**Kick-off: 42 mm gearmotor for the bag-sealer feed**

Our bench-top bag sealers need a new drive for their feed rollers. We want a brushed DC gearmotor in the 42 mm frame size with a 4:1 planetary gearbox, 20,000 a year.

**Work to do**
- 24 V DC, 29 W input. 0.2 Nm at 775 rpm on the output, continuously, in either direction.
- Start a jammed feed with 0.8 Nm, also when warm.
- The operator may reverse it at full speed. The host's bridge stands 15 A briefly.
- The gearbox must survive 3.5 Nm on its output.
- The belt pulls the shaft sideways with 250 N, 12.5 mm from the mounting face. Add 150 N along the shaft.
- 2,500 running hours without service; after that the whole unit is swapped.

**Fit**
- Output shaft 8 mm h6, standing 25 mm out of the mounting face, with a flat 10 mm long and 7 mm across at its end.
- Centring pilot 25 mm across and 2 mm high. Four M4 threads on a 32 mm circle, for screws reaching 8 mm in.
- Everything behind the face, lead exit included, stays inside a round bay 60 mm across and 150 mm deep.
- At most 1 kg.
- Two leads reach at least 250 mm. They pass an open 7 mm slot in 1.5 mm sheet and end in a latching two-way plug of 3 mm pitch.

**Surroundings**
- Indoors, -10 to 40 °C, with paper and film dust: IP50.
- 500 V insulation test on every unit.

**Cost**
- Aim for a factory cost of 32 euros. The bay is roomy, so spend length and weight before money.

Processes and suppliers are open.

**Design reasoning**

## What the feed asks of motor, gears and shaft

I assume 0.9 gearbox efficiency.

- Rated: 0.2 / (4 × 0.9) = 0.056 Nm at the motor, at 3,100 rpm.
- Gearbox limit: 3.5 Nm / (3 × 10.5 mm) = 111 N on each planet pin, so 56 N at each mesh.
- Belt: the output bearings' centres lie 4.1 and 14.0 mm behind the face. The front one takes 250 × 26.5 / 9.9 = 669 N, the rear one 419 N.

The belt, not the motor, sizes the output end.

## Spending length instead of money

| Choice | Taken | Alternative | Why it loses |
|---|---|---|---|
| Field | two ferrite arcs, 45 mm long | neodymium, shorter motor | dearer, and the bay has the length |
| Teeth | 21 / 21 / 63, module 0.5 | 15 / 15 / 45, module 0.7, same ring size | a 15-tooth sun is undercut at 20°, and strength doesn't call for coarser teeth |
| Ring | teeth cut into the outer housing | separate ring in a sleeve | one more piece and one more fit |
| Output support | two 608 ball bearings | sintered bushes | 669 N on 8 × 7 mm at 0.32 m/s is 3.9 MPa·m/s; bronze stands about 1.8 |

In line from the face come flange, ring housing, adapter and motor: 132 mm behind the face. The motor is a closed unit that can be tested before it meets the gears; the adapter joins the two.

## Getting 0.2 Nm out of ferrite

The rotor is 27.2 mm across and 40 mm long, with a 0.4 mm air gap. I estimate 0.41 mWb a pole cold and 0.375 warm, still to be tested.

- Twelve coils of 38 turns make 912 conductors: 912 × 0.41 mWb / 2π = 0.0595 Nm/A cold, 0.0544 warm.
- Resistance, brushes included, is about 4 ohm cold and 5.1 ohm with the copper at 100 °C.
- Rated current is 0.0556 / 0.0544 + 0.2 A idle = 1.22 A. Warm speed is (24 − 1.22 × 5.1) / 0.0544 / 4 = 82 rad/s, about 780 rpm at the output.
- A warm start gives (24 / 5.1 − 0.2) × 0.054 × 3.6 = 0.88 Nm.
- A reversal draws about (24 + 23) / 4 = 12 A, and 13 A with the winding at -10 °C. If a heavy load drives back through the gears, the output sees up to 12 × 0.0595 × 4 / 0.9 = 3.2 Nm. At -10 °C, with 13 A and about 6% more flux, that comes to 3.6 Nm, over the gearbox limit. The bridge must limit the current, or gears and shaft be worked out for that torque; it also belongs in the tests.

That reversal also works against the magnets, and ferrite is weakest in the cold. I therefore take the high-coercivity grade Y30H-2. Whether it keeps its flux at 13 A and -10 °C has still to be worked out, at the magnets' edges.

The tube is the magnetic return. Half a pole's flux through a 3 mm wall over 45 mm is 0.205 mWb / 135 mm² = 1.5 T. A 2 mm wall would need 2.3 T, beyond what mild steel carries.

## Keeping a side load out of the gears

The output bearings stand only 9.9 mm apart, so play in their seat would tilt the carrier and push the planets into the ring. Their bore is 21.995 mm, the middle of K7. The carrier's hub holds its disc 0.8 mm off the flange.

- Shaft bending at the front bearing: 250 N × 16.6 mm on 8 mm is 83 MPa. At the circlip groove it is about 75 MPa before the notch effect. A sharp groove can raise that fivefold, to 375 MPa, too much for plain C45 in fatigue; corner radius and hardness must be set to suit.
- Torsion in the 6.5 mm stub at 3.5 Nm: 65 MPa.
- Pins, 4 mm: 111 N × 3.95 mm gives 70 MPa.
- Teeth: 56 N / (5.2 × 0.5 × 0.33) is about 65 MPa.

The planets run on plain bores. They are trapped between hardened washers on the carrier and a thrust disc.

## Brushes that last and can be fitted

The brushes stand in line with the magnets' middles, which leaves the gaps between magnets free for two long tie screws. Each brush can wear 5 mm and still has 4 mm in its guide. At an assumed 1.5 microns an hour that is 3,300 hours.

The rotor can only enter with the brushes drawn back. Each spring leg therefore parks behind a small peg. The tube can't slide past a parked leg, so a forgotten one shows at once.

## Materials and processes at 20,000 a year

| Pieces | Material | Process | What it asks of the shape |
|---|---|---|---|
| Output flange | aluminium 6061-T6 | turned from bar | pilot, bearing bore and spigot in one chucking |
| Ring housing | 42CrMo4 | turned, broached | teeth open at both ends |
| Carrier | 42CrMo4 | turned, reamed | bore and pin holes in one set-up |
| Sun, planets | 16MnCr5 | hobbed, case-hardened, bores ground | free ends for the hob |
| Shafts | C45 | turned, hardened, ground | stepped fits |
| Adapter, both shields | zinc | die cast, fits turned | draft, cored holes, 0.4 mm to machine |
| Motor tube | S235 | drawn tube, bored, zinc plated | round steps |
| Laminations | M400-50A | progressive die | dimples lock 80 sheets into a stack |
| Magnet holder, brush plate | PBT-GF30 (plate V0) | moulded | straight pull |
| End insulators | PA6-GF30 V0 | moulded | same piece at both ends |
| Brush guides | brass C260 | stamped, tinned | flat blank with tangs |
| Brush springs | stainless 301 | coiled | one wire |
| Lead grommet | NBR | moulded | a slide for the lead holes |
| Tie screws | 23MnB4 | cold headed, thread rolled | thread stands above the shank |
| Thrust disc | spring steel | stamped | flat ring |
| Bearing spacer | 11SMnPb30 | turned from tube | plain ring |
| Slot liners, wedges | PET film | die cut | plain strips |

Casting puts lugs, bosses and screw pockets into the shields without milling, which serves the cost aim.

Bought: 608 and 625 bearings, magnets, commutator, brushes, dowel pins, circlips, short screws, capacitor and plug. The pins must be DIN 6325. A type with a looser length could reach the thrust disc.

## Leads and dust

The leads leave radially through a rubber grommet squeezed into a notch in the tube. A cable tie inside it takes a pull. A channel on the brush plate keeps the black lead away from the rear bearing's boss. A 100 nF capacitor lies across the guides. A second, loose grommet fits the machine's slot.

Sealed output bearings, close spigots and the lead grommet keep dust out.

## Building it from both ends

1. Press the stack on its shaft; add insulators, commutator and liners; wind and resin it. Turn the commutator track, balance, then press on bearings and sun.
2. Stand the unmagnetised magnets in their holder and glue them into the tube.
3. Fit out the brush plate and screw it to the rear shield over the wave washer.
4. Put in the rotor, release the springs, slide on the tube and front shield, and draw up the tie screws. Magnetise and test the closed motor, then screw on the adapter.
5. Build carrier, shaft and bearings into the flange, screw on the ring, and add planets, grease and thrust disc.
6. Lower the motor in. Its spigot is 1.8 mm inside the ring before the sun meets the planets, so the teeth meet in line.

Nothing is serviced; the unit is swapped.

## Check against the brief

| Target | Verdict |
|---|---|
| 0.2 Nm at 775 rpm, 29 W | about 780 rpm and 29 W calculated, alike in both directions; to be tested, continuous duty in a heat run |
| 0.8 Nm warm start | 0.88 Nm at 100 °C copper; to be tested, thin margin |
| 15 A in reversal | about 13 A calculated at -10 °C; to be tested, thin margin |
| 3.5 Nm on the output | 65 MPa in the stub, where C45 yields at about 200 in shear; pins and teeth, at most 70 MPa, are of stronger steel; to be tested |
| 250 N and 150 N on the shaft | bearings carry them: 669 N against a static rating of 1,370 N; shaft not shown until its groove is worked out; carrier clearance to be tested |
| 2,500 h | brushes 3,300 h; front bearing (3,450 / 669)³ million turns, about 2,900 h at constant full pull; to be tested |
| Bay 60 × 150 mm | met: 132 mm long; 45.2 mm circle over the lead grommet, about 55 mm with the leads bent aside at 4.5 mm radius |
| 1 kg | 0.76 to 0.83 kg estimated; to be weighed |
| Shaft, pilot, threads, plug, slot | met in size; the drawing must still hold the shaft to h6 |
| 250 mm lead reach | met, about 300 mm |
| IP50, 500 V, -10 to 40 °C | to be tested |
| 32 euros | not costed, quotes needed before release; ferrite, castings and the one-piece ring serve it |

Weak spots still open:

- A reversal in the cold can overload the gears and weaken the magnets, and the shaft's circlip groove has still to be worked out.
- The short bearing spacing leaves an estimated 0.07 mm between carrier and flange at worst; the tolerance chain must confirm it.
- A pull on the shaft can take up 0.1 to 0.4 mm of end play; the buyer must say if the feed stands that.
- An aluminium flange 40 K warmer loosens the bearing fit by about 0.01 mm. The planets' tilt has to be worked out with that play, and the bore tightened if they bind in the ring.
- About 13 W of heat must leave through case and mounting, so continuous duty at 40 °C needs a heat run.

design.py (build123d, millimetres) builds the pieces and their assembly, and ends with product, the parts list, where each made piece names the folder of its shop programs. Its other words: bodies: what moves as one, the first standing still; joins: how the copies of a body hold; joints: a tree, each at 0 in the pose drawn; couples: gears, screws, belts and cables; followers: pushed along until they touch; springs: their two ends; cables: drawn only; order: each copy with the way it comes from, and how far; show: about six seconds of the product at work; stands: false if it is held, hung or bolted down; mounted: what a wall, door or bench holds; planet: wheels on a carrier; yearly: how many are made in a year; spec: the ratings, loads, sizes and flows of such a product; drives: what moves each axis; tolerances: datums, sizes and fits that matter, by piece. Part 1 of 2:

FILE: design.py
"""Brushed DC gearmotor, 42 mm, 24 V, with a one-stage 4:1 planetary gearbox.

Round pieces are built along their own z, which runs from the shaft end to the brush end.
Stations (names ending in _X) count from the mounting face; angles count from straight down.
"""
from math import acos, cos, degrees, hypot, pi, radians, sin, sqrt, tan

from build123d import *


# Outside
BODY_D = 42
FLANGE_L, RING_L, ADAPTER_L = 12, 29.5, 6.5
SHIELD_L, TUBE_L = 5, 74
PILOT_D, PILOT_L, NOSE_CHAMFER = 25, 2, 2.5
SHAFT_D, SHAFT_OUT = 8, 25
FLAT_L, FLAT_DEPTH, FLAT_ANGLE = 10, 1, 225
ROW_INSET, RADIAL_ANGLES = 4, (45, 135, 225, 315)
LABEL_W, LABEL_T, LABEL_ARC, LABEL_ANGLE, LABEL_R = 13.5, 0.1, 120, 195, 1
MARK_W, MARK_L, MARK_DEPTH, MARK_ANGLE = 2.4, 2.8, 1.2, 290
BAND_L, CAP_D, REAR_EDGE_R = 1.5, 41.7, 1
SEAM, LEAD_IN, CORNER_R = 0.2, 0.4, 0.2

RING_X = FLANGE_L
ADAPTER_X = RING_X + RING_L
MOTOR_X = ADAPTER_X + ADAPTER_L
TUBE_X = MOTOR_X + SHIELD_L
REAR_X = TUBE_X + TUBE_L

# Fits, on the diameter
SPIGOT_PLAY, PRESS, BEARING_FIT, CARRIER_FIT = 0.04, 0.03, 0.006, 0.02
FRONT_SEAT_PLAY, REAR_SEAT_PLAY = 0.01, 0.02  # H7, and F6 where the rotor's rear bearing slides under its wave washer

# Threads as (diameter, pitch), and screws
M2_5, M3, M4 = (2.5, 0.45), (3, 0.5), (4, 0.7)
M3_CLEAR, M2_5_CLEAR, DRILL_POINT = 3.4, 2.9, 118
SUNK_HEAD_D, SUNK_RIM, SUNK_BELOW, SUNK_HOLE, RADIAL_SCREW_L = 5.5, 0.15, 0.15, 3.2, 6
SINK_D = SUNK_HEAD_D + 2 * (SUNK_RIM + SUNK_BELOW)
SUNK_CONE_Z = SUNK_RIM + (SUNK_HEAD_D - M3[0]) / 2
RADIAL_THREAD, RADIAL_DRILL = 4.8, 5.6
ADAPTER_SCREW_L, PLATE_SCREW_L = 10, 8
TIE_L, TIE_SHANK, TIE_THREAD, TIE_HEAD_D, TIE_HEAD_H, TIE_KEY, TIE_SOCKET = 80, 2.7, 10, 5.4, 2.4, 2.5, 1.4
TIE_POINT_D, TIE_POINT_L, TIE_SINK_D = 1.9, 0.6, 3.7
BOLT_CIRCLE = 32  # both mounting faces and the tie screws
MOUNT_ANGLES, MOUNT_THREAD, MOUNT_DRILL = (0, 90, 180, 270), 8, 10

# Gears: 1 + 63 / 21 = 4
MODULE, PRESSURE_ANGLE, BACKLASH = 0.5, 20, 0.04
SUN_TEETH, PLANET_TEETH, PLANET_ANGLES = 21, 21, (0, 120, 240)
RING_TEETH = SUN_TEETH + 2 * PLANET_TEETH
RATIO = 1 + RING_TEETH / SUN_TEETH
PIN_R = MODULE * (SUN_TEETH + PLANET_TEETH) / 2
SUN_W, SUN_BORE, PLANET_W, PLANET_BORE, BORE_CHAMFER = 9, 4.994, 6, 4.04, 0.3
TOOTH_LEAD_H, TOOTH_LEAD_L, CASE_DEPTH = 1, 0.4, 0.2 * MODULE  # the chamfer on the teeth's ends, and their hard skin
RING_BORE, RING_SEAT_D, RING_SEAT_L = 30.6, 37.5, 8.5

# Output bearings and carrier
OUT_BEARING = (8, 22, 7)  # 608
OUT_BEARING_X, SPACER_D, SPACER_L, SHOULDER_D, FLANGE_SPIGOT_L = 0.6, 21.9, 2.9, 18.5, 7
OUT_SEAT_D = OUT_BEARING[1] - 0.005  # the middle of K7: play here would let a side load tilt the planets into the ring
BORE_CLIP_GROOVE, BORE_CLIP_T = 23, 1  # DIN 472, 22 x 1
SHAFT_CLIP_GROOVE, SHAFT_CLIP_T, GROOVE_PLAY = 7.6, 0.8, 0.1  # DIN 471, 8 x 0.8
SHIM, PLANET_WASHER = (8, 14, 0.2), (4.05, 8, 0.5)  # DIN 988
CARRIER_D, CARRIER_T, HUB_D, HUB_L = 29, 6.4, 12.2, 2.3  # the hub keeps the disc off the flange when a pull takes up the end play
PIN_D, PIN_L, PIN_CHAMFER = 4.008, 12, 0.6  # DIN 6325, the middle of 4 m6; its js14 length keeps the tips off the thrust disc
PIN_HOLE, PIN_DRILL, PIN_DEPTH, PIN_VENT, REAM_SHORT = 3.99, 3.85, 5.6, 2, 0.5  # each pin stops on its hole's floor
DISC_D, DISC_HOLE, DISC_T, DISC_PLAY = 37.2, 12.5, 0.5, 0.2
STUB_D, STUB_L, KNURL_L = 6.5, 8.5, 3.5  # the carrier's seat: ground where it enters, a straight knurl next to the shoulder

INNER_BEARING_X = OUT_BEARING_X + OUT_BEARING[2] + SPACER_L
CARRIER_X = INNER_BEARING_X + OUT_BEARING[2]
WASHER_X = CARRIER_X + HUB_L + CARRIER_T
DISC_X = ADAPTER_X - RING_SEAT_L
PLANET_X = (WASHER_X + PLANET_WASHER[2] + DISC_X - PLANET_W) / 2
SUN_X = PLANET_X
SHAFT_CLIP_X = OUT_BEARING_X - SHIM[2] - SHAFT_CLIP_T
BORE_CLIP_X = OUT_BEARING_X - BORE_CLIP_T

# Die castings
STOCK, DRAFT_OUT, DRAFT_IN, CAST_R, LUG_R = 0.4, 1, 2, 0.5, 1
MOTOR_PILOT_D, MOTOR_PILOT_L = 22, 2
ADAPTER_FLOOR, ADAPTER_MOUTH, ADAPTER_LUG_R, LUG_W = 3, 33.4, 13.6, 6
ADAPTER_SPIGOT_L = RING_SEAT_L - DISC_T - DISC_PLAY  # 1.8 longer than the planets are wide, so it pilots the sun into mesh
HEAD_SLOT_W, HEAD_SLOT_R = 7.4, 19.8
SHIELD_MOUTH, BOSS_D, SUN_HOLE, RELIEF_D, RELIEF_L = 34.6, 20, 12.2, 12.4, 0.5
FRONT_FLOOR, FRONT_SPIGOT_L, FRONT_SEAT_Z, FRONT_BOSS_Z = 2.5, 3, 0.5, 6
REAR_FLOOR, REAR_SPIGOT_L, REAR_BOSS_L = 2, 4.5, 3
TIE_POCKET_D, TIE_POCKET_L, TIE_BOSS_D, TIE_BOSS_L = 6.6, 3, 9, 2.8
PLATE_THREAD, PLATE_DRILL = 6.8, 7.5
LUG_CORE, M3_CORE, M2_5_CORE, LUG_CORE_R = (3.6, 6), (2, 6), (1.5, 4.5), 17.2  # cored holes as (diameter, depth)

# Motor; its own angles count from the first brush
MOTOR_CLOCK, FACE_ANGLES, TIE_ANGLES, POLE_ANGLES = 315, (45, 135, 225, 315), (90, 270), (0, 180)
TUBE_BORE, GLUE, AIR_GAP = 38, 0.05, 0.4
MAGNET_SEAT_D, SEAT_LEAD_L = 36, 1
MAGNET_T, MAGNET_L, MAGNET_ARC, MAGNET_LEAD = 4, 45, 135, 1
HOLDER_D, HOLDER_BORE, HOLDER_WALL, HOLDER_FLAT, HOLDER_GAP = 37.8, 28.4, 1.5, 18.4, 0.3
FINGER_T, FINGER_L, FINGER_PLAY = 1.8, 8, 0.15
FUNNEL_BOSS_D, FUNNEL_D, FUNNEL_L = 6.4, 4.8, 3
KEY_R, KEY_D, KEY_PLAY, KEY_OUT = 18, 4, 0.15, 2.4  # one round key clocks tube, magnet holder and front shield
ROTOR_BEARING, WAVE_WASHER, WAVE_H = (5, 16, 5), (12.6, 15.8, 0.2), 0.7  # 625
ROTOR_D = MAGNET_SEAT_D - 2 * (MAGNET_T + AIR_GAP)
CORE_D, STACK_X, LAMINATIONS, LAMINATION_T = 6.5, 64.5, 80, 0.5
ROTOR_SHOULDER_D, CORE_LEAD, CORE_PILOT_D, COLLAR_D, COLLAR_L, CENTRE_L = 6, 1, 6.45, 7.5, 7.5, 1.7
SLOTS, TOOTH_W, TOOTH_TIP, SLOT_MOUTH, SLOT_R = 12, 1.8, 1, 1.6, 0.9
YOKE_R, DIMPLE_D, DIMPLE_H, DIMPLE_ANGLES = 5, 1, 0.25, (0, 180)  # half-sheared dimples lock the sheets into a stack
DOWEL_D, DOWEL_L, DOWEL_ANGLES = 1.3, 1.8, (90, 270)  # the end insulators' pegs in the stack
STAR_D, STAR_T, SLEEVE_D, SLEEVE_BORE, SLEEVE_L = 27, 1.2, 9.5, 7.7, 7.3
DOG_W, DOG_L, DOG_PLAY = 1.6, 1.2, 0.1  # the sleeve's two dogs clock the commutator's bars to the slots
LINER_T, LINER_LEG, WEDGE_W, WEDGE_T, BUNDLE_D, LOOP_D = 0.2, 5.5, 4.1, 0.5, 23.6, 0.35
HEAD_ROWS = ((0, 23.4, 0), (2.4, 23.2, 14), (4.6, 21.4, 34), (6, 16, 54))  # winding heads as (height, diameter, twist)
BEAD_D, BEAD_H = 25.2, 0.6  # the resin round each head
COMM_D, COMM_L, COMM_SEAT_D, COMM_BORE, COMM_HUB_D, BAR_GAP = 14, 9.5, 6, 6.01, 11.5, 0.4
COMM_RAW_D, TRACK_L, HOOK_D, HOOK_L, HOOK_W = 14.3, 7, 17, 1.8, 1.4  # as bought; the track is turned to COMM_D on the finished rotor

STACK_L = LAMINATIONS * LAMINATION_T
SLOT_L = STACK_L + 2 * STAR_T
MAGNET_X = STACK_X + (STACK_L - MAGNET_L) / 2
SEAT_FROM, SEAT_TO = MAGNET_X - TUBE_X, MAGNET_X + MAGNET_L - TUBE_X
HOLDER_L = SEAT_FROM - FRONT_SPIGOT_L - HOLDER_GAP
COMM_X = STACK_X + STACK_L + COLLAR_L
FRONT_BEARING_X = MOTOR_X + FRONT_SEAT_Z
REAR_BEARING_X = REAR_X - REAR_BOSS_L
REAR_SEAT_Z = ROTOR_BEARING[2] + WAVE_H - REAR_BOSS_L
ROTOR_SHAFT_L = REAR_BEARING_X + ROTOR_BEARING[2] - SUN_X
CORE_FROM, CORE_TO = FRONT_BEARING_X + ROTOR_BEARING[2] - SUN_X, REAR_BEARING_X - SUN_X
COLLAR_FROM, COLLAR_TO = COMM_X - COLLAR_L - SUN_X, COMM_X - SUN_X
WEDGE_R = sqrt((ROTOR_D / 2 - TOOTH_TIP) ** 2 - (WEDGE_W / 2) ** 2) - WEDGE_T
SLOT_ANGLES = [(k + 0.5) * 360 / SLOTS for k in range(SLOTS)]
SLOT_ROOT = (TOOTH_W / 2 + SLOT_R) / sin(pi / SLOTS)

# Brush gear; z = 0 is the plate's front face
PLATE_D, PLATE_T, PLATE_HOLE, GATE_FLAT, TIE_SLOT_W, NOSE_W = 37.6, 2, 16.6, 17.8, 4, 6.8
PLATE_SCREW_R, PLATE_SCREW_ANGLES, PLATE_LUG_W = 16, (60, 235), 5.5
BRUSH_W, BRUSH_H, BRUSH_BACK, BRUSH_PLAY = 4, 5, 17.3, 0.1
BRUSH_WEAR, BRUSH_LIFT, BRUSH_PARK = 5, 0.4, 1.8  # inward over its life; outward in the closed motor; outward while the rotor goes in
PIGTAIL_D, PIGTAIL_R = 0.6, BRUSH_BACK - 1.2
GUIDE_T, GUIDE_BEND, GUIDE_FROM, GUIDE_TO = 0.4, 0.4, 8.3, 17.8
GUIDE_SLOT_FROM, GUIDE_SLOT_W, GUIDE_SLOT_Z = PIGTAIL_R - BRUSH_WEAR - PIGTAIL_D / 2, 1.4, 2.9
TANG_FROM, TANG_W, TANG_L, TANG_SLOT = 9.5, 3.5, 4.5, 1
POST_AT, POST_D, POST_H, PEG_X, PEG_D, PEG_H = (13.5, -8.1), 3.3, 4.5, 9.2, 1.6, 2
REST_AT, REST_D, REST_H = (17.1, -4.5), 1.2, 3.8  # the spring's leg is parked behind this peg until the rotor is in
WIRE_D, COIL_R, COIL_PITCH, COIL_ANGLE, SPRING_PRELOAD = 0.45, 2.1, 0.48, 1764, 90  # 1.1 N on a new brush, 0.6 N on a worn one
SPRING_TAIL, SPRING_LEG, KNEE_R, KNEE_ANGLE, SPRING_LIFT = 5.4, 6.6, 1, 73, 0.45
WAY_R, WAY_W, WAY_WALL, WAY_HEIGHTS, WAY_ANGLES = 11.4, 1.4, 0.8, (1.2, 2), (222, 310)  # the channel that grips the black lead
LEAD_ANGLE, NOTCH_W, GAP_W = 0, 7, 9.6
GROMMET_IN, GROMMET_LIP, GROMMET_FLAP, GROMMET_RAMP, SQUEEZE, LEAD_HOLE = 16.8, 1.2, 3.2, 1, 0.9, 1.3
CAPACITOR, CAPACITOR_R, CAPACITOR_ANGLE = (2.5, 4, 3.5), 12, 90
PLATE_X = REAR_X - REAR_SPIGOT_L - PLATE_T
NOTCH_L = REAR_SPIGOT_L + PLATE_T + 0.2
GUIDE_W, GUIDE_H = BRUSH_W + BRUSH_PLAY, BRUSH_H + BRUSH_PLAY
TANG_FLAT_L = PLATE_T + TANG_L - 2 * GUIDE_BEND + pi / 2 * (GUIDE_BEND + GUIDE_T / 2)

# Leads
LEAD_D, TWIST = 1.5, 28
LEAD_PITCH, LEAD_Z, LEAD_BEND = 2.4, 2, 3 * LEAD_D
STRAP_W, STRAP_T, STRAP_HEAD = 1.8, 0.8, (3, 3, 2.6)  # the cable tie that takes a pull on the leads
SLIDER_D, SLIDER_L, SLIDER_BORE, SLIDER_GROOVE, SLIDER_AT, SLIDER_ANGLE = 10, 7, 3.6, (7, 1.5), (28, 48), 219
PLUG, PLUG_NOSE, PLUG_PITCH, PLUG_AT, PLUG_ANGLE = (9.5, 6.8, 4), 5, 3, (-10, 2), 238
LEAD_ROUTE = [(125, -22, 2), (133, -29, 2), (147, -28, 2), (160, -18, 2), (166, 1, 2), (159, 27, 2), (142, 49, 2), (118, 63, 2), (84, 70, 2), (55, 64, 3),
              (33, 52, SLIDER_D / 2), (*SLIDER_AT, SLIDER_D / 2), (23, 44, SLIDER_D / 2), (11, 31, 3), (-1, 16, 2)]

BASE = (Align.CENTER, Align.CENTER, Align.MIN)
TOP = (Align.CENTER, Align.CENTER, Align.MAX)
OUTWARD = (Align.MIN, Align.CENTER)
FLIP = Rot(180, 0, 0)


# ---------------------------------------------------------------- sketches and features used more than once

def outline(plane, *corners):
    """A closed sketch on the plane: corners as (u, v) or (u, v, fillet radius)."""
    with BuildSketch(plane) as sketch:
        with BuildLine():
            Polyline([c[:2] for c in corners], close=True)
        make_face()
        for u, v, radius in (c for c in corners if len(c) == 3):
            fillet(sketch.vertices().sort_by_distance((u, v))[0], radius)
    return sketch.sketch


def section(*corners):
    """Half section to revolve about z: corners as (diameter, z) or (diameter, z, fillet radius)."""
    return outline(Plane.XZ, *[(d / 2, *rest) for d, *rest in corners])


def rims(builder, *circles):
    """The circular edges about z at each (diameter, z)."""
    return [e for e in builder.edges().filter_by(GeomType.CIRCLE) for d, z in circles
            if abs(2 * e.radius - d) < 1e-3 and (e.arc_center - Vector(0, 0, z)).length < 1e-3]


def polar(r, angle):
    return r * cos(radians(angle)), r * sin(radians(angle))


def around(r, angles, z=0):
    return [Rot(0, 0, a) * Pos(r, 0, z) for a in angles]


def radial(d, z):
    """The places of one row of radial screws on diameter d, their z pointing outward."""
    return [place * Rot(0, 90, 0) for place in around(d / 2, RADIAL_ANGLES, z)]


def lean(length, angle):
    """What a diameter gains or loses by draft over that length."""
    return 2 * length * tan(radians(angle))


def blind_thread(thread, depth, drilled):
    """Section of a blind tapped hole with its mouth at z = 0."""
    d, core = thread[0], thread[0] - thread[1]
    point = core / 2 / tan(radians(DRILL_POINT / 2))
    return section((0, 0), (d, 0), (d, -depth), (core, -depth), (core, -drilled), (0, -drilled - point))


def spigot_cut(d, shoulder, end):
    """Section of what the lathe takes off round a spigot, from its shoulder to its chamfered end."""
    way = 1 if end > shoulder else -1
    return section((d, shoulder, CORNER_R), (BODY_D - 4 * SEAM, shoulder), (BODY_D + 2, shoulder - way * (1 + 2 * SEAM)),
                   (BODY_D + 2, end + way), (d - 2 * LEAD_IN - 2, end + way), (d, end - way * LEAD_IN))


def seat_cut(d, floor, mouth):
    """Section of a bored bearing seat with its lead-in."""
    way = 1 if mouth > floor else -1
    return section((0, floor), (d, floor, CORNER_R), (d, mouth - way * LEAD_IN), (d + 2 * LEAD_IN, mouth), (0, mouth))


def gear_outline(teeth, root_d, tip_d, backlash):
    """Involute teeth, the first on +x, each flank as one arc; below the base circle the root is round."""
    alpha, pitch_r = radians(PRESSURE_ANGLE), MODULE * teeth / 2
    base_r = pitch_r * cos(alpha)

    def half_tooth(r):
        roll = acos(min(base_r / r, 1))
        return degrees((pi * MODULE / 2 - backlash) / (2 * pitch_r) + tan(alpha) - alpha - tan(roll) + roll)

    root, tip, step = root_d / 2, tip_d / 2, 360 / teeth
    foot = max(root, base_r)
    with BuildSketch() as sketch:
        with BuildLine():
            for middle in (k * step for k in range(teeth)):
                for side in (-1, 1):
                    ThreePointArc(*[polar(r, middle + side * half_tooth(r)) for r in (foot, (foot + tip) / 2, tip)])
                CenterArc((0, 0), tip, middle - half_tooth(tip), 2 * half_tooth(tip))
                ThreePointArc(polar(foot, middle + half_tooth(foot)), polar(root, middle + step / 2), polar(foot, middle + step - half_tooth(foot)))
        make_face()
    return sketch.sketch


def ring_gaps():
    return gear_outline(RING_TEETH, RING_BORE, MODULE * (RING_TEETH + 2.5), -BACKLASH)


def slot_vee(inset=0, leg=2 * LINER_LEG):
    """The V of a rotor slot on +x between parallel teeth, drawn in by inset."""
    half, r = 180 / SLOTS, SLOT_R - inset
    foot = Vector(SLOT_ROOT, 0) + Vector(*polar(r, 90 + half))
    top = foot + Vector(*polar(leg, half))
    with BuildSketch() as sketch:
        with BuildLine():
            ThreePointArc(foot, (SLOT_ROOT - r, 0), (foot.X, -foot.Y))
            Polyline(foot, top, (top.X, -top.Y), (foot.X, -foot.Y))
        make_face()
    return sketch.sketch


def slot_outline():
    """One rotor slot with its mouth."""
    with BuildSketch() as sketch:
        add(slot_vee())
        Circle(ROTOR_D / 2 - TOOTH_TIP, mode=Mode.INTERSECT)
        fillet(sketch.vertices().sort_by(Axis.Y)[0:1] + sketch.vertices().sort_by(Axis.Y)[-1:], 0.3)
        with Locations((ROTOR_D / 2 - 0.7 * TOOTH_TIP, 0)):
            Rectangle(2 * TOOTH_TIP, SLOT_MOUTH)
    return sketch.sketch


def rotor_outline(d, bore):
    with BuildSketch() as sketch:
        Circle(d / 2)
        with Locations(around(0, SLOT_ANGLES)):
            add(slot_outline(), mode=Mode.SUBTRACT)
        Circle(bore / 2, mode=Mode.SUBTRACT)
    return sketch.sketch


def cored_room(mouth, z, depth, lug_r, lug_w, lug_angles, slot_angles=()):
    """The drafted room in a casting, from its mouth at z: round, less its lugs, and with slots for screw heads."""
    inward, grow = (0, 0, 1 if depth > 0 else -1), lean(abs(depth), DRAFT_IN)
    with BuildPart() as room:
        with BuildSketch(Plane.XY.offset(z)):
            with Locations(Rot(0, 0, lug_angles[0])):
                Circle(mouth / 2)
        extrude(amount=abs(depth), dir=inward, taper=DRAFT_IN)
        if slot_angles:
            with BuildSketch(Plane.XY.offset(z)):
                with Locations(around(HEAD_SLOT_R - HEAD_SLOT_W, slot_angles)):
                    Rectangle(HEAD_SLOT_W, HEAD_SLOT_W, align=OUTWARD)
            extrude(amount=abs(depth), dir=inward, taper=DRAFT_IN)
        with BuildSketch(Plane.XY.offset(z + depth)):
            with Locations(around(lug_r + lug_w, lug_angles)):
                SlotOverall(2 * lug_w + grow, lug_w + grow)
        extrude(amount=-abs(depth), dir=inward, taper=DRAFT_IN, mode=Mode.SUBTRACT)
        upright = room.edges().filter_by(lambda e: abs((e @ 0).Z - (e @ 1).Z) > 1)
        fillet(upright.filter_by(lambda e: hypot((e @ 0.5).X, (e @ 0.5).Y) > mouth / 2 - 0.5), LUG_R)
        fillet(room.faces().sort_by(Axis.Z)[-1 if depth > 0 else 0].edges(), CAST_R)
    return room.part


def core_pins(core, r, angles, z, way):
    """The tapered holes that core pins leave, entering at z."""
    with BuildPart() as pins:
        with BuildSketch(Plane.XY.offset(z)):
            with Locations(around(r, angles)):
                Circle(core[0] / 2)
        extrude(amount=core[1], dir=(0, 0, way), taper=DRAFT_IN)
    return pins.part


def plain_ring(bore, outside, width):
    with BuildPart() as ring:
        Cylinder(outside / 2, width, align=BASE)
        Hole(bore / 2)
    return ring.part


# ---------------------------------------------------------------- gearbox

def make_output_flange():
    spigot_d, end = RING_SEAT_D - SPIGOT_PLAY, FLANGE_L + FLANGE_SPIGOT_L
    with BuildPart() as flange:
        revolve(section((SHOULDER_D, -PILOT_L), (PILOT_D, -PILOT_L), (PILOT_D, 0, CORNER_R), (BODY_D, 0), (BODY_D, FLANGE_L),
                        (spigot_d, FLANGE_L), (spigot_d, end), (SHOULDER_D, end)), Axis.Z)
        chamfer(rims(flange, (BODY_D, 0)), NOSE_CHAMFER)
        chamfer(rims(flange, (BODY_D, FLANGE_L), (PILOT_D, -PILOT_L)), SEAM)
        chamfer(rims(flange, (spigot_d, end)), LEAD_IN)
        revolve(seat_cut(OUT_SEAT_D, CARRIER_X, -PILOT_L), Axis.Z, mode=Mode.SUBTRACT)
        with Locations((0, 0, BORE_CLIP_X - GROOVE_PLAY)):
            Cylinder(BORE_CLIP_GROOVE / 2, BORE_CLIP_T + GROOVE_PLAY, align=BASE, mode=Mode.SUBTRACT)
        mount_hole = revolve(blind_thread(M4, MOUNT_THREAD, MOUNT_DRILL), Axis.Z, mode=Mode.PRIVATE)
        with Locations(around(BOLT_CIRCLE / 2, MOUNT_ANGLES)):
            add(mount_hole, rotation=(180, 0, 0), mode=Mode.SUBTRACT)
        radial_hole = revolve(blind_thread(M3, RADIAL_THREAD, RADIAL_DRILL), Axis.Z, mode=Mode.PRIVATE)
        with Locations(radial(spigot_d, FLANGE_L + ROW_INSET)):
            add(radial_hole, mode=Mode.SUBTRACT)
    return flange.part


def make_ring_housing():
    with BuildPart() as ring:
        Cylinder(BODY_D / 2, RING_L, align=BASE)
        chamfer(rims(ring, (BODY_D, 0), (BODY_D, RING_L)), SEAM)
        revolve(seat_cut(RING_SEAT_D, RING_SEAT_L, 0), Axis.Z, mode=Mode.SUBTRACT)
        revolve(seat_cut(RING_SEAT_D, RING_L - RING_SEAT_L, RING_L), Axis.Z, mode=Mode.SUBTRACT)
        Hole(RING_BORE / 2)
        chamfer(rims(ring, (RING_BORE, RING_SEAT_L), (RING_BORE, RING_L - RING_SEAT_L)), LEAD_IN)
        extrude(ring_gaps(), RING_L, dir=(0, 0, 1), mode=Mode.SUBTRACT)
        with Locations(radial(BODY_D, ROW_INSET) + radial(BODY_D, RING_L - ROW_INSET)):
            CounterSinkHole(SUNK_HOLE / 2, SINK_D / 2, depth=3, counter_sink_angle=90)
    return ring.part


def adapter_casting():
    """Parted at the shoulder; a lug for each radial screw, a slot for each screw head."""
    end, face, spigot_d = -ADAPTER_SPIGOT_L - STOCK, ADAPTER_L + STOCK, RING_SEAT_D + 2 * STOCK
    floor, hole = ADAPTER_L - ADAPTER_FLOOR, MOTOR_PILOT_D - 2 * STOCK
    with BuildPart() as casting:
        revolve(section((hole + lean(face - end, DRAFT_IN) - lean(face - floor, DRAFT_IN), end), (spigot_d - lean(ADAPTER_SPIGOT_L, DRAFT_OUT), end),
                        (spigot_d, -STOCK), (BODY_D, -STOCK), (BODY_D - lean(face + STOCK, DRAFT_OUT), face),
                        (hole - lean(face - floor, DRAFT_IN), face)), Axis.Z)
        add(cored_room(ADAPTER_MOUTH, end, floor - end, ADAPTER_LUG_R, LUG_W, RADIAL_ANGLES, MOUNT_ANGLES), mode=Mode.SUBTRACT)
        add(core_pins(LUG_CORE, LUG_CORE_R, RADIAL_ANGLES, face, -1), mode=Mode.SUBTRACT)
    return casting.part


def make_adapter():
    spigot_d, end = RING_SEAT_D - SPIGOT_PLAY, -ADAPTER_SPIGOT_L
    with BuildPart() as adapter:
        add(adapter_casting())
        split(bisect_by=Plane.XY.offset(end), keep=Keep.TOP)
        split(bisect_by=Plane.XY.offset(ADAPTER_L), keep=Keep.BOTTOM)
        revolve(spigot_cut(spigot_d, 0, end), Axis.Z, mode=Mode.SUBTRACT)
        revolve(seat_cut(MOTOR_PILOT_D, 0, ADAPTER_L), Axis.Z, mode=Mode.SUBTRACT)
        with Locations(around(BOLT_CIRCLE / 2, MOUNT_ANGLES, ADAPTER_L)):
            Hole(M3_CLEAR / 2, ADAPTER_FLOOR)
        with Locations(radial(spigot_d, -ROW_INSET)):
            Hole(M3[0] / 2, spigot_d / 2 - ADAPTER_LUG_R + 1)
    return adapter.part


def make_output_shaft():
    journal, seat, end = SHAFT_D + BEARING_FIT, STUB_D + CARRIER_FIT, CARRIER_X + STUB_L
    with BuildPart() as shaft:
        revolve(section((0, -SHAFT_OUT), (SHAFT_D, -SHAFT_OUT), (SHAFT_D, SHAFT_CLIP_X), (journal, SHAFT_CLIP_X), (journal, CARRIER_X),
                        (seat, CARRIER_X, CORNER_R), (seat, end), (0, end)), Axis.Z)
        chamfer(rims(shaft, (SHAFT_D, -SHAFT_OUT), (seat, end)), LEAD_IN)
        with Locations((0, 0, SHAFT_CLIP_X)):
            add(plain_ring(SHAFT_CLIP_GROOVE, 2 * SHAFT_D, SHAFT_CLIP_T + GROOVE_PLAY), mode=Mode.SUBTRACT)
        with BuildSketch(Plane.XY.offset(-SHAFT_OUT)):
            with Locations((SHAFT_D / 2 - FLAT_DEPTH, 0)):
                Rectangle(SHAFT_D, SHAFT_D, align=OUTWARD)
        extrude(amount=FLAT_L, mode=Mode.SUBTRACT)
    return shaft.part


def make_carrier():
    """The shaft goes in from the hub's side up to its shoulder, the pins from the planets' side down to vented floors."""
    top = HUB_L + CARRIER_T
    with BuildPart() as carrier:
        revolve(section((STUB_D, 0), (HUB_D, 0), (HUB_D, HUB_L, CORNER_R), (CARRIER_D, HUB_L), (CARRIER_D, top), (STUB_D, top)), Axis.Z)
        chamfer(rims(carrier, (STUB_D, 0)), BORE_CHAMFER)
        chamfer(rims(carrier, (CARRIER_D, HUB_L), (CARRIER_D, top)), SEAM)
        with Locations(around(PIN_R, PLANET_ANGLES, top)):
            CounterSinkHole(PIN_HOLE / 2, PIN_HOLE / 2 + BORE_CHAMFER, depth=PIN_DEPTH - REAM_SHORT, counter_sink_angle=90)
            CounterBoreHole(PIN_VENT / 2, PIN_DRILL / 2, PIN_DEPTH)
    return carrier.part


def spur_gear(teeth, width, bore):
    """Both ends of the teeth are chamfered nearly to their roots."""
    tip = MODULE * (teeth + 2)
    low, high = tip - 2 * TOOTH_LEAD_H, tip + 2 * TOOTH_LEAD_H
    with BuildPart() as gear:
        extrude(gear_outline(teeth, MODULE * (teeth - 2.5), tip, BACKLASH), width, dir=(0, 0, 1))
        for face, way in ((0, 1), (width, -1)):
            revolve(section((low, face), (high, face), (high, face + 2 * way * TOOTH_LEAD_L)), Axis.Z, mode=Mode.SUBTRACT)
        Hole(bore / 2)
        chamfer(rims(gear, (bore, 0), (bore, width)), BORE_CHAMFER)
    return gear.part


def make_sun():
    return spur_gear(SUN_TEETH, SUN_W, SUN_BORE)


def make_planet():
    return spur_gear(PLANET_TEETH, PLANET_W, PLANET_BORE)


def make_thrust_disc():
    return plain_ring(DISC_HOLE, DISC_D, DISC_T)


def make_bearing_spacer():
    with BuildPart() as spacer:
        Cylinder(SPACER_D / 2, SPACER_L, align=BASE)
        Hole(SHOULDER_D / 2)
        chamfer(rims(spacer, (SPACER_D, 0), (SPACER_D, SPACER_L)), SEAM)
    return spacer.part


# ---------------------------------------------------------------- motor housing

def make_motor_tube():
    """Housing and magnetic return: thick behind the magnets, which enter over a cone, and bored wider at both ends for shields, holder and brush gear."""
    with BuildPart() as tube:
        Cylinder(BODY_D / 2, TUBE_L, align=BASE)
        revolve(section((0, 0), (TUBE_BORE, 0), (TUBE_BORE, SEAT_FROM), (MAGNET_SEAT_D, SEAT_FROM + SEAT_LEAD_L), (MAGNET_SEAT_D, SEAT_TO),
                        (TUBE_BORE, SEAT_TO + SEAT_LEAD_L), (TUBE_BORE, TUBE_L), (0, TUBE_L)), Axis.Z, mode=Mode.SUBTRACT)
        chamfer(rims(tube, (BODY_D, 0), (BODY_D, TUBE_L)), SEAM)
        chamfer(rims(tube, (TUBE_BORE, 0), (TUBE_BORE, TUBE_L)), LEAD_IN)
        with BuildSketch(Plane.XY.offset(TUBE_L)):
            Rectangle(BODY_D, NOTCH_W, align=OUTWARD)
        extrude(amount=-NOTCH_L, mode=Mode.SUBTRACT)
        with Locations((KEY_R, 0)):
            Cylinder(KEY_D / 2, SEAT_FROM, align=BASE, mode=Mode.SUBTRACT)
    return tube.part


def front_shield_casting():
    """Parted at the shoulder; six lugs take the adapter screws and the tie screws, a gap in the spigot takes the key, and the middle hole passes over the sun."""
    parting, end = SHIELD_L + STOCK, SHIELD_L + FRONT_SPIGOT_L
    pilot_d, spigot_d, seat_d = MOTOR_PILOT_D + 2 * STOCK, TUBE_BORE + 2 * STOCK, ROTOR_BEARING[1] - 2 * STOCK
    seat = FRONT_SEAT_Z + STOCK
    with BuildPart() as casting:
        revolve(section((0, -MOTOR_PILOT_L), (pilot_d - lean(MOTOR_PILOT_L, DRAFT_OUT), -MOTOR_PILOT_L), (pilot_d, -STOCK),
                        (BODY_D - lean(parting + STOCK, DRAFT_OUT), -STOCK), (BODY_D, parting), (spigot_d, parting),
                        (spigot_d - lean(FRONT_SPIGOT_L, DRAFT_OUT), end), (0, end)), Axis.Z)
        add(cored_room(SHIELD_MOUTH, end, FRONT_FLOOR - end, (BOLT_CIRCLE - LUG_W) / 2, LUG_W, FACE_ANGLES + TIE_ANGLES), mode=Mode.SUBTRACT)
        add(core_pins(M3_CORE, BOLT_CIRCLE / 2, FACE_ANGLES + TIE_ANGLES, end, -1), mode=Mode.SUBTRACT)
        with Locations(around(BOLT_CIRCLE / 2, TIE_ANGLES, end)):
            Cone(0, TIE_SINK_D / 2, TIE_SINK_D / 2, align=TOP, mode=Mode.SUBTRACT)
        with BuildSketch(Plane.XY.offset(end)):
            with Locations(around(KEY_R, [LEAD_ANGLE])):
                Rectangle(2 * KEY_D, KEY_D + lean(FRONT_SPIGOT_L, DRAFT_IN))
        extrude(amount=STOCK - FRONT_SPIGOT_L, taper=DRAFT_IN, mode=Mode.SUBTRACT)
        revolve(section((0, FRONT_FLOOR), (0, FRONT_BOSS_Z), (BOSS_D, FRONT_BOSS_Z),
                        (BOSS_D + lean(FRONT_BOSS_Z - FRONT_FLOOR, DRAFT_IN), FRONT_FLOOR, CAST_R), (BOSS_D + 3, FRONT_FLOOR),
                        (BOSS_D + 3, FRONT_FLOOR - 1), (0, FRONT_FLOOR - 1)), Axis.Z)
        revolve(section((0, FRONT_BOSS_Z), (seat_d + lean(FRONT_BOSS_Z - seat, DRAFT_IN), FRONT_BOSS_Z), (seat_d, seat),
                        (SUN_HOLE + lean(seat + MOTOR_PILOT_L, DRAFT_IN), seat), (SUN_HOLE, -MOTOR_PILOT_L), (0, -MOTOR_PILOT_L)),
                Axis.Z, mode=Mode.SUBTRACT)
        with BuildSketch(Plane.XY.offset(-STOCK)):
            with Locations(around(BODY_D / 2, [MARK_ANGLE])):
                Rectangle(2 * MARK_DEPTH, MARK_W)
        extrude(amount=MARK_L + STOCK, taper=DRAFT_IN, mode=Mode.SUBTRACT)
    return casting.part


def make_front_shield():
    pilot_d, end = MOTOR_PILOT_D - SPIGOT_PLAY, SHIELD_L + FRONT_SPIGOT_L
    with BuildPart() as shield:
        add(front_shield_casting())
        revolve(spigot_cut(TUBE_BORE - SPIGOT_PLAY, SHIELD_L, end), Axis.Z, mode=Mode.SUBTRACT)
        revolve(spigot_cut(pilot_d, 0, -MOTOR_PILOT_L), Axis.Z, mode=Mode.SUBTRACT)
        revolve(seat_cut(ROTOR_BEARING[1] + FRONT_SEAT_PLAY, FRONT_SEAT_Z, FRONT_BOSS_Z), Axis.Z, mode=Mode.SUBTRACT)
        with Locations(around(BOLT_CIRCLE / 2, FACE_ANGLES + TIE_ANGLES)):
            Hole(M3[0] / 2)
    return shield.part


def rear_shield_casting():
    """Parted at the shoulder; closed behind the bearing, with a gap in the spigot for the lead grommet."""
    end, floor = -REAR_SPIGOT_L, SHIELD_L - REAR_FLOOR
    spigot_d, seat_d = TUBE_BORE + 2 * STOCK, ROTOR_BEARING[1] - 2 * STOCK
    seat, relief = REAR_SEAT_Z - STOCK, REAR_SEAT_Z + RELIEF_L
    with BuildPart() as casting:
        revolve(section((0, end), (spigot_d - lean(REAR_SPIGOT_L, DRAFT_OUT), end), (spigot_d, -STOCK), (BODY_D, -STOCK),
                        (BODY_D - lean(BAND_L + STOCK, DRAFT_OUT), BAND_L), (CAP_D, BAND_L + SEAM),
                        (CAP_D - lean(SHIELD_L - BAND_L, DRAFT_OUT), SHIELD_L, REAR_EDGE_R), (0, SHIELD_L)), Axis.Z)
        add(cored_room(SHIELD_MOUTH, end, floor - end, PLATE_SCREW_R - PLATE_LUG_W / 2, PLATE_LUG_W, PLATE_SCREW_ANGLES), mode=Mode.SUBTRACT)
        add(core_pins(M2_5_CORE, PLATE_SCREW_R, PLATE_SCREW_ANGLES, end, 1), mode=Mode.SUBTRACT)
        revolve(section((0, floor + 1), (0, -REAR_BOSS_L), (BOSS_D, -REAR_BOSS_L), (BOSS_D + lean(floor + REAR_BOSS_L, DRAFT_IN), floor, CAST_R),
                        (BOSS_D + 3, floor), (BOSS_D + 3, floor + 1)), Axis.Z)
        with BuildSketch(Plane.XY.offset(floor)):
            with Locations(around(BOLT_CIRCLE / 2, TIE_ANGLES)):
                Circle(TIE_BOSS_D / 2)
        extrude(amount=TIE_BOSS_L, dir=(0, 0, -1), taper=DRAFT_IN)
        pocket = revolve(section((0, SHIELD_L), (TIE_POCKET_D, SHIELD_L), (TIE_POCKET_D - lean(TIE_POCKET_L, 2 * DRAFT_IN), SHIELD_L - TIE_POCKET_L, 0.35),
                                 (0, SHIELD_L - TIE_POCKET_L)), Axis.Z, mode=Mode.PRIVATE)
        with Locations(around(BOLT_CIRCLE / 2, TIE_ANGLES)):
            add(pocket, mode=Mode.SUBTRACT)
        revolve(section((0, -REAR_BOSS_L), (seat_d + lean(seat + REAR_BOSS_L, DRAFT_IN), -REAR_BOSS_L), (seat_d, seat),
                        (RELIEF_D, seat), (RELIEF_D - lean(relief - seat, DRAFT_IN), relief), (0, relief)), Axis.Z, mode=Mode.SUBTRACT)
        with BuildSketch(Plane.XY.offset(end)):
            with Locations(around(SHIELD_MOUTH / 2, [LEAD_ANGLE])):
                Rectangle(8, GAP_W + lean(REAR_SPIGOT_L, DRAFT_IN))
        extrude(amount=REAR_SPIGOT_L - STOCK, taper=DRAFT_IN, mode=Mode.SUBTRACT)
    return casting.part


def make_rear_shield():
    with BuildPart() as shield:
        add(rear_shield_casting())
        revolve(spigot_cut(TUBE_BORE - SPIGOT_PLAY, 0, -REAR_SPIGOT_L), Axis.Z, mode=Mode.SUBTRACT)
        revolve(seat_cut(ROTOR_BEARING[1] + REAR_SEAT_PLAY, REAR_SEAT_Z, -REAR_BOSS_L), Axis.Z, mode=Mode.SUBTRACT)
        with Locations(around(BOLT_CIRCLE / 2, TIE_ANGLES)):
            Hole(M3_CLEAR / 2)
        plate_hole = revolve(blind_thread(M2_5, PLATE_THREAD, PLATE_DRILL), Axis.Z, mode=Mode.PRIVATE)
        with Locations(around(PLATE_SCREW_R, PLATE_SCREW_ANGLES, -REAR_SPIGOT_L)):
            add(plate_hole, rotation=(180, 0, 0), mode=Mode.SUBTRACT)
    return shield.part


def make_tie_screw():
    """Headed from wire and pointed; the rolled thread stands above the shank."""
    d = M3[0]
    with BuildPart() as screw:
        revolve(section((0, TIE_HEAD_H), (TIE_HEAD_D, TIE_HEAD_H, CAST_R), (TIE_HEAD_D, 0), (TIE_SHANK, 0, CORNER_R), (TIE_SHANK, TIE_THREAD - TIE_L),
                        (d, TIE_THREAD - TIE_L), (d, TIE_POINT_L - TIE_L), (TIE_POINT_D, -TIE_L), (0, -TIE_L)), Axis.Z)
        with BuildSketch(Plane.XY.offset(TIE_HEAD_H)):
            RegularPolygon(TIE_KEY / 2, 6, major_radius=False)
        extrude(amount=-TIE_SOCKET, mode=Mode.SUBTRACT)
    return screw.part


def make_magnet():
    inside, outside = ROTOR_D + 2 * AIR_GAP, MAGNET_SEAT_D - 2 * GLUE
    mouth = inside + 2 * MAGNET_LEAD
    with BuildPart() as magnet:
        half = section((inside, MAGNET_LEAD), (mouth, 0), (outside, 0), (outside, MAGNET_L), (mouth, MAGNET_L), (inside, MAGNET_L - MAGNET_LEAD))
        revolve(half.rotate(Axis.Z, -MAGNET_ARC / 2), Axis.Z, MAGNET_ARC)
        chamfer(magnet.edges().filter_by(Axis.Z).filter_by(lambda e: e.length > MAGNET_L - MAGNET_LEAD), 0.5)
    return magnet.part


def make_magnet_holder():
    """The magnets stand on its flange, z = 0, between four fingers; two funnels lead the tie screws, and its key lies in tube and front shield."""
    skirt, inside = lean(HOLDER_L, DRAFT_OUT), HOLDER_D - 2 * HOLDER_WALL
    front = (0, 0, -1)
    with BuildPart() as holder:
        envelope = revolve(section((0, 0), (HOLDER_D, 0), (HOLDER_D - skirt, -HOLDER_L), (0, -HOLDER_L)), Axis.Z)
        revolve(section((0, 0), (HOLDER_BORE, 0), (HOLDER_BORE, -HOLDER_WALL), (inside - skirt, -HOLDER_WALL, CAST_R), (inside, -HOLDER_L),
                        (0, -HOLDER_L)), Axis.Z, mode=Mode.SUBTRACT)
        with BuildSketch():
            with Locations(around(BOLT_CIRCLE / 2, TIE_ANGLES)):
                Circle(FUNNEL_BOSS_D / 2)
        extrude(amount=HOLDER_L, dir=front, taper=DRAFT_OUT)
        add(envelope, mode=Mode.INTERSECT)
        funnel = revolve(section((0, 0), (FUNNEL_D, 0), (M3_CLEAR, -FUNNEL_L), (M3_CLEAR - lean(HOLDER_L - FUNNEL_L, DRAFT_OUT), -HOLDER_L),
                                 (0, -HOLDER_L)), Axis.Z, mode=Mode.PRIVATE)
        with Locations(around(BOLT_CIRCLE / 2, TIE_ANGLES)):
            add(funnel, mode=Mode.SUBTRACT)
        with BuildSketch():
            with Locations(around(HOLDER_FLAT, [LEAD_ANGLE + 180])):
                Rectangle(HOLDER_D, HOLDER_D, align=OUTWARD)
        extrude(amount=HOLDER_L, dir=front, taper=-DRAFT_OUT, mode=Mode.SUBTRACT)
        key_d, key_l = KEY_D - KEY_PLAY, HOLDER_L + KEY_OUT
        tip = key_d - lean(key_l, DRAFT_OUT / 2)
        key = revolve(section((0, 0), (key_d, 0), (tip, LEAD_IN - key_l), (tip - 2 * LEAD_IN, -key_l), (0, -key_l)), Axis.Z, mode=Mode.PRIVATE)
        with Locations(around(KEY_R, [LEAD_ANGLE])):
            add(key)
        with BuildSketch():
            for side in (-1, 1):
                with Locations(around((HOLDER_BORE + MAGNET_SEAT_D) / 4, [a + side * MAGNET_ARC / 2 for a in POLE_ANGLES])):
                    with Locations((-0.1, side * (FINGER_PLAY + FINGER_T / 2))):
                        RectangleRounded((MAGNET_SEAT_D - HOLDER_BORE) / 2 - 0.4, FINGER_T, CAST_R)
        extrude(amount=FINGER_L, taper=DRAFT_OUT)
        chamfer(holder.edges().group_by(Axis.Z)[-1], BORE_CHAMFER)
    return holder.part


# ---------------------------------------------------------------- rotor

def make_rotor_shaft():
    """The stack comes from the front, over a cone and a pilot onto a knurl; the commutator from the rear; the collar stops both."""
    journal, core, seat = ROTOR_BEARING[0] + BEARING_FIT, CORE_D + PRESS, COMM_SEAT_D + PRESS
    stack = STACK_X - SUN_X
    with BuildPart() as shaft:
        revolve(section((0, 0), (journal, 0), (journal, CORE_FROM), (ROTOR_SHOULDER_D, CORE_FROM), (CORE_PILOT_D, CORE_FROM + CORE_LEAD),
                        (CORE_PILOT_D, stack - CORE_LEAD), (core, stack), (core, COLLAR_FROM), (COLLAR_D, COLLAR_FROM), (COLLAR_D, COLLAR_TO),
                        (seat, COLLAR_TO), (seat, CORE_TO), (journal, CORE_TO), (journal, ROTOR_SHAFT_L), (0, ROTOR_SHAFT_L)), Axis.Z)
        chamfer(rims(shaft, (journal, 0), (journal, ROTOR_SHAFT_L)), BORE_CHAMFER)
        with Locations(FLIP, Pos(0, 0, ROTOR_SHAFT_L)):
            Cone(0, CENTRE_L * tan(radians(30)), CENTRE_L, align=TOP, mode=Mode.SUBTRACT)
    return shaft.part


def make_lamination():
    with BuildPart() as lamination:
        extrude(rotor_outline(ROTOR_D, CORE_D), LAMINATION_T, dir=(0, 0, 1))
        with Locations(around(YOKE_R, DOWEL_ANGLES)):
            Hole(DOWEL_D / 2)
        with Locations(around(YOKE_R, DIMPLE_ANGLES, LAMINATION_T)):
            Cylinder(DIMPLE_D / 2, DIMPLE_H, align=BASE)
        with Locations(around(YOKE_R, DIMPLE_ANGLES)):
            Cylinder(DIMPLE_D / 2, DIMPLE_H, align=BASE, mode=Mode.SUBTRACT)
    return lamination.part


def make_end_insulator():
    """Pegged to the stack, with pockets for the last sheet's dimples and two dogs on its sleeve."""
    end = SLEEVE_L + DOG_L
    draft = lean(end - STAR_T, DRAFT_OUT / 2)
    with BuildPart() as insulator:
        extrude(rotor_outline(STAR_D, SLEEVE_BORE), STAR_T, dir=(0, 0, 1))
        revolve(section((SLEEVE_BORE, STAR_T), (SLEEVE_D, STAR_T), (SLEEVE_D - draft, end), (SLEEVE_BORE + draft, end)), Axis.Z)
        with BuildSketch(Plane.XY.offset(SLEEVE_L)):
            Circle(SLEEVE_D)
            Rectangle(2 * SLEEVE_D, DOG_W, mode=Mode.SUBTRACT)
        extrude(amount=DOG_L, mode=Mode.SUBTRACT)
        with Locations(around(YOKE_R, DIMPLE_ANGLES)):
            Cylinder(DIMPLE_D / 2 + DOG_PLAY, DIMPLE_H + DOG_PLAY, align=BASE, mode=Mode.SUBTRACT)
        with Locations(around(YOKE_R, DOWEL_ANGLES)):
            Cylinder((DOWEL_D + PRESS) / 2, DOWEL_L, align=TOP)
        chamfer(insulator.edges().group_by(Axis.Z)[0], BORE_CHAMFER)
    return insulator.part


def make_slot_liner():
    with BuildPart() as liner:
        with BuildSketch():
            add(slot_vee(0, LINER_LEG))
            add(slot_vee(LINER_T), mode=Mode.SUBTRACT)
        extrude(amount=SLOT_L)
    return liner.part


def make_slot_wedge():
    """A flat strip that shuts the slot: it lies under the tooth tips, between the liner's legs."""
    with BuildPart() as wedge:
        Box(SLOT_L, WEDGE_W, WEDGE_T, align=(Align.MIN, Align.CENTER, Align.MIN))
    return wedge.part


def winding_head():
    """The coil ends as they sweep round the sleeve, one ridge to a slot."""
    step = 360 / SLOTS
    with BuildPart() as head:
        for z, d, twist in HEAD_ROWS:
            with BuildSketch(Plane.XY.offset(z)):
                with BuildLine():
                    for a in SLOT_ANGLES:
                        ThreePointArc(polar(0.45 * d, a + twist - step / 2), polar(d / 2, a + twist), polar(0.45 * d, a + twist + step / 2))
                make_face()
        loft()
        Hole(SLEEVE_D / 2 + 0.05)
    return head.part


def make_winding():
    """Twelve lap-wound coils: the bundles in the slots, the two heads, and a loop round each commutator hook; one solid"""
    hook = SLOT_L + COLLAR_L - STAR_T
    with BuildPart() as winding:
        with BuildSketch():
            with Locations(around(0, SLOT_ANGLES)):
                add(slot_vee(LINER_T + 0.02))
            Circle(BUNDLE_D / 2, mode=Mode.INTERSECT)
        extrude(amount=SLOT_L)
        with Locations(FLIP, Pos(0, 0, SLOT_L)):
            add(winding_head())
        with BuildSketch(Plane.YZ.offset(COMM_RAW_D / 2 + 0.1)):
            RectangleRounded(HOOK_W + 2 * LOOP_D, 2 * (HOOK_L + LOOP_D), LOOP_D)
            Rectangle(HOOK_W, HOOK_L, align=(Align.CENTER, Align.MIN), mode=Mode.SUBTRACT)
        loop = extrude(amount=2 * LOOP_D, mode=Mode.PRIVATE)
        with Locations(around(0, SLOT_ANGLES, hook)):
            add(loop)
    return winding.part


def make_resin():
    """Trickled on the warm rotor: it fills each slot up to the wedge, and forms a bead round each head; what soaks in between the turns is left out"""
    with BuildPart() as resin:
        with BuildSketch(mode=Mode.PRIVATE) as fill:
            add(slot_vee(LINER_T))
            Rectangle(2 * WEDGE_R, ROTOR_D, mode=Mode.INTERSECT)
            Circle(BUNDLE_D / 2, mode=Mode.SUBTRACT)
        with BuildSketch():
            with Locations(around(0, SLOT_ANGLES)):
                add(fill.sketch)
        extrude(amount=SLOT_L)
        bead = revolve(section((BUNDLE_D, 0), (BEAD_D, 0), (BUNDLE_D, BEAD_H)), Axis.Z, mode=Mode.PRIVATE)
        with Locations(FLIP, Pos(0, 0, SLOT_L)):
            add(bead)
    return resin.part


def make_commutator_hub():
    with BuildPart() as hub:
        add(plain_ring(COMM_BORE, COMM_HUB_D, COMM_L))
        chamfer(rims(hub, (COMM_BORE, 0)), LEAD_IN)
        with BuildSketch():
            Circle(SLEEVE_D / 2 + 2 * DOG_PLAY)
            Rectangle(COMM_HUB_D, DOG_W + DOG_PLAY, mode=Mode.INTERSECT)
        extrude(amount=DOG_L, mode=Mode.SUBTRACT)
    return hub.part

def make_commutator_bar():
    arc, track = 360 / SLOTS - degrees(2 * BAR_GAP / COMM_D), COMM_L - TRACK_L
    with BuildPart() as bar:
        half = section((COMM_HUB_D, 0), (COMM_RAW_D, 0), (COMM_RAW_D, track), (COMM_D, track), (COMM_D, COMM_L), (COMM_HUB_D, COMM_L))
        revolve(half.rotate(Axis.Z, -arc / 2), Axis.Z, arc)
        with BuildSketch():
            with Locations(((COMM_HUB_D + COMM_D) / 4, 0)):
                Rectangle(HOOK_D / 2 - (COMM_HUB_D + COMM_D) / 4, HOOK_W, align=OUTWARD)
        extrude(amount=HOOK_L)
    return bar.part


# ---------------------------------------------------------------- brush gear

def make_brush_plate():
    """Each spring has a post, a peg for its tail and a rest for its leg; on the back a channel keeps the black lead off boss and lug."""
    with BuildPart() as plate:
        with BuildSketch():
            Circle(PLATE_D / 2)
            with Locations(around(0, [LEAD_ANGLE])):
                Rectangle(BODY_D, NOSE_W, align=OUTWARD)
            Circle(BODY_D / 2 - 0.1, mode=Mode.INTERSECT)
            Circle(PLATE_HOLE / 2, mode=Mode.SUBTRACT)
            with Locations(around(GATE_FLAT, [180])):
                Rectangle(PLATE_D, PLATE_D, align=OUTWARD, mode=Mode.SUBTRACT)
            with Locations(around((BOLT_CIRCLE + TIE_SLOT_W) / 2, TIE_ANGLES)):
                SlotCenterToCenter(TIE_SLOT_W, TIE_SLOT_W, mode=Mode.SUBTRACT)
            with Locations(around(PLATE_SCREW_R, PLATE_SCREW_ANGLES)):
                Circle(M2_5_CLEAR / 2, mode=Mode.SUBTRACT)
            with Locations(around(TANG_FROM + TANG_W / 2, POLE_ANGLES)):
                with GridLocations(0, GUIDE_W + TANG_SLOT, 1, 2):
                    Rectangle(TANG_W + 0.1, TANG_SLOT, mode=Mode.SUBTRACT)
        extrude(amount=PLATE_T)
        peg_at = (PEG_X, POST_AT[1] + COIL_R + (WIRE_D + PEG_D) / 2)
        for at, d, height in ((POST_AT, POST_D, POST_H), (peg_at, PEG_D, PEG_H), (REST_AT, REST_D, REST_H)):
            with BuildSketch():
                with Locations(around(0, POLE_ANGLES)):
                    with Locations(at):
                        Circle(d / 2)
            extrude(amount=height, dir=(0, 0, -1), taper=DRAFT_OUT)
        for side, height in zip((-1, 1), WAY_HEIGHTS):
            with BuildSketch(Plane.XY.offset(PLATE_T)):
                with BuildLine(mode=Mode.PRIVATE):
                    wall = CenterArc((0, 0), WAY_R + side * (WAY_W + WAY_WALL) / 2, WAY_ANGLES[0], WAY_ANGLES[1] - WAY_ANGLES[0])
                SlotArc(wall, WAY_WALL)
            extrude(amount=height, dir=(0, 0, 1))
    return plate.part


def brush_guide(folded):
    """A channel over the brush, slotted for spring and pigtail; a tang on each wall is folded out behind the plate."""
    inner, outer = GUIDE_W / 2, GUIDE_W / 2 + GUIDE_T
    if folded:
        tang = [(outer, PLATE_T, GUIDE_BEND), (outer + TANG_L, PLATE_T), (outer + TANG_L, PLATE_T + GUIDE_T),
                (inner, PLATE_T + GUIDE_T, GUIDE_BEND + GUIDE_T)]
    else:
        tang = [(outer, TANG_FLAT_L), (inner, TANG_FLAT_L)]
    with BuildPart() as guide:
        with BuildSketch(Plane.YZ.offset(GUIDE_FROM)):
            RectangleRounded(2 * outer, 2 * (GUIDE_H + GUIDE_T), GUIDE_BEND + GUIDE_T)
            RectangleRounded(2 * inner, 2 * GUIDE_H, GUIDE_BEND, mode=Mode.SUBTRACT)
            split(bisect_by=Plane.XZ)
        extrude(amount=GUIDE_TO - GUIDE_FROM)
        with BuildSketch(Plane.XZ):
            with Locations((GUIDE_TO, -GUIDE_SLOT_Z)):
                SlotOverall(2 * (GUIDE_TO - GUIDE_SLOT_FROM), GUIDE_SLOT_W)
        extrude(amount=GUIDE_W, both=True, mode=Mode.SUBTRACT)
        extrude(outline(Plane.YZ.offset(TANG_FROM), (inner, 0), (outer, 0), *tang), TANG_W, dir=(1, 0, 0))
        mirror(about=Plane.XZ)
    return guide.part


def make_brush_guide():
    return brush_guide(folded=True)


def make_brush():
    with BuildPart() as brush:
        with BuildSketch(Plane.YZ):
            with Locations((0, -GUIDE_H / 2)):
                Rectangle(BRUSH_W, BRUSH_H)
        extrude(amount=BRUSH_BACK)
        chamfer(brush.edges().filter_by(Axis.X), GUIDE_BEND)
        Hole(COMM_D / 2)
    return brush.part


def spring_wire():
    """The brush spring's centre line, z up from the plate: tail, coil, leg, knee, and the toe that lies on the brush."""
    rise = COIL_PITCH * COIL_ANGLE / 360
    with BuildLine() as wire:
        coil = Helix(COIL_PITCH, rise, COIL_R)
        Line(coil @ 0 - (coil % 0) * SPRING_TAIL, coil @ 0)
        leg = Line(coil @ 1, coil @ 1 + (coil % 1) * SPRING_LEG)
        inward = (leg % 1).cross(Vector(0, 0, 1)).normalized()
        turn = radians(KNEE_ANGLE)
        knee = TangentArc(leg @ 1, leg @ 1 + ((leg % 1) * sin(turn) + inward * (1 - cos(turn))) * KNEE_R, tangent=leg % 1)
        toe = BRUSH_BACK - POST_AT[0] + WIRE_D / 2 * sqrt(1 - (knee % 1).Y ** 2)
        Line(knee @ 1, knee @ 1 + (knee % 1) * ((toe - (knee @ 1).Y) / (knee % 1).Y))
    return wire.line.edges()


def make_brush_spring():
    coil, tail, *rest = spring_wire()
    with BuildPart() as spring:
        with BuildSketch(Plane(tail @ 0, z_dir=tail % 0)):
            Circle(WIRE_D / 2)
        sweep(path=Wire([tail, coil, *rest]))
    return spring.part


def make_lead_grommet():
    """Its waist is squeezed by the notch's flanks, and between the plate's nose and the rear shield; +x is outward.

    The lip covers the whole notch, and the two tight holes grip the leads.
    """
    bore, outside = TUBE_BORE / 2 - 0.05, BODY_D / 2
    waist, height, block = (NOTCH_W + SQUEEZE) / 2, REAR_SPIGOT_L + SQUEEZE, REAR_SPIGOT_L - STOCK
    with BuildPart() as grommet:
        extrude(outline(Plane.YZ.offset(GROMMET_IN), (NOSE_W / 2, 0), (waist, GROMMET_RAMP), (waist, height), (-waist, height),
                        (-waist, GROMMET_RAMP), (-NOSE_W / 2, 0)), outside - GROMMET_IN, dir=(1, 0, 0))
        Cylinder(bore, height, align=BASE, mode=Mode.SUBTRACT)
        with BuildSketch():
            with Locations((GROMMET_IN, 0)):
                Rectangle(outside - GROMMET_IN, GAP_W, align=OUTWARD)
            Circle(bore, mode=Mode.INTERSECT)
        extrude(amount=block)
        with BuildSketch(Plane.XY.offset(-GROMMET_FLAP)):
            with Locations((outside, 0)):
                RectangleRounded(2 * GROMMET_LIP, GAP_W, GROMMET_LIP / 2)
            Circle(outside, mode=Mode.SUBTRACT)
        extrude(amount=GROMMET_FLAP + height)
        with Locations(Plane.YZ):
            with Locations((0, LEAD_Z)):
                with GridLocations(LEAD_PITCH, 0, 2, 1):
                    Hole(LEAD_HOLE / 2, BODY_D)
    return grommet.part


# ---------------------------------------------------------------- bought parts

def bearing_lands(bore, outside):
    return bore + 0.32 * (outside - bore), outside - 0.32 * (outside - bore)


def make_bearing_inner(bore, outside, width):
    land = bearing_lands(bore, outside)[0]
    with BuildPart() as ring:
        Cylinder(land / 2, width, align=BASE)
        Hole(bore / 2)
        chamfer(rims(ring, (bore, 0), (bore, width)), 0.3)
        with Locations((0, 0, width / 2)):
            Torus(land / 2 + 0.15 * width, 0.22 * width + 0.02, mode=Mode.SUBTRACT)
    return ring.part


def make_bearing_outer(bore, outside, width):
    inner, land = bearing_lands(bore, outside)
    with BuildPart() as ring:
        revolve(section((inner + 0.08, 0.3), (land, 0.3), (land, 0), (outside, 0), (outside, width), (land, width),
                        (land, width - 0.3), (inner + 0.08, width - 0.3)), Axis.Z)
        chamfer(rims(ring, (outside, 0), (outside, width)), 0.3)
        with Locations((0, 0, width / 2)):
            Torus(inner / 2 + 0.15 * width, 0.22 * width)
    return ring.part


def make_bore_clip():
    """DIN 472, 22 x 1, as it lies in its groove."""
    eyes = around(9.3, (-28, 28))
    with BuildPart() as clip:
        with BuildSketch():
            Circle(BORE_CLIP_GROOVE / 2)
            with Locations((0.5, 0)):
                Circle(9.5, mode=Mode.SUBTRACT)
            Polygon((0, 0), polar(BODY_D, -22), polar(BODY_D, 22), align=None, mode=Mode.SUBTRACT)
            with Locations(eyes):
                Circle(1.6)
                Circle(0.9, mode=Mode.SUBTRACT)
        extrude(amount=BORE_CLIP_T)
    return clip.part


def make_shaft_clip():
    """DIN 471, 8 x 0.8, as it lies in its groove."""
    eyes = around(5.5, (-20, 20))
    with BuildPart() as clip:
        with BuildSketch():
            with Locations((-0.25, 0)):
                Circle(5.05)
            Polygon((0, 0), polar(BODY_D, -14), polar(BODY_D, 14), align=None, mode=Mode.SUBTRACT)
            with Locations(eyes):
                Circle(1.3)
                Circle(0.6, mode=Mode.SUBTRACT)
            Circle(SHAFT_CLIP_GROOVE / 2, mode=Mode.SUBTRACT)
        extrude(amount=SHAFT_CLIP_T)
    return clip.part
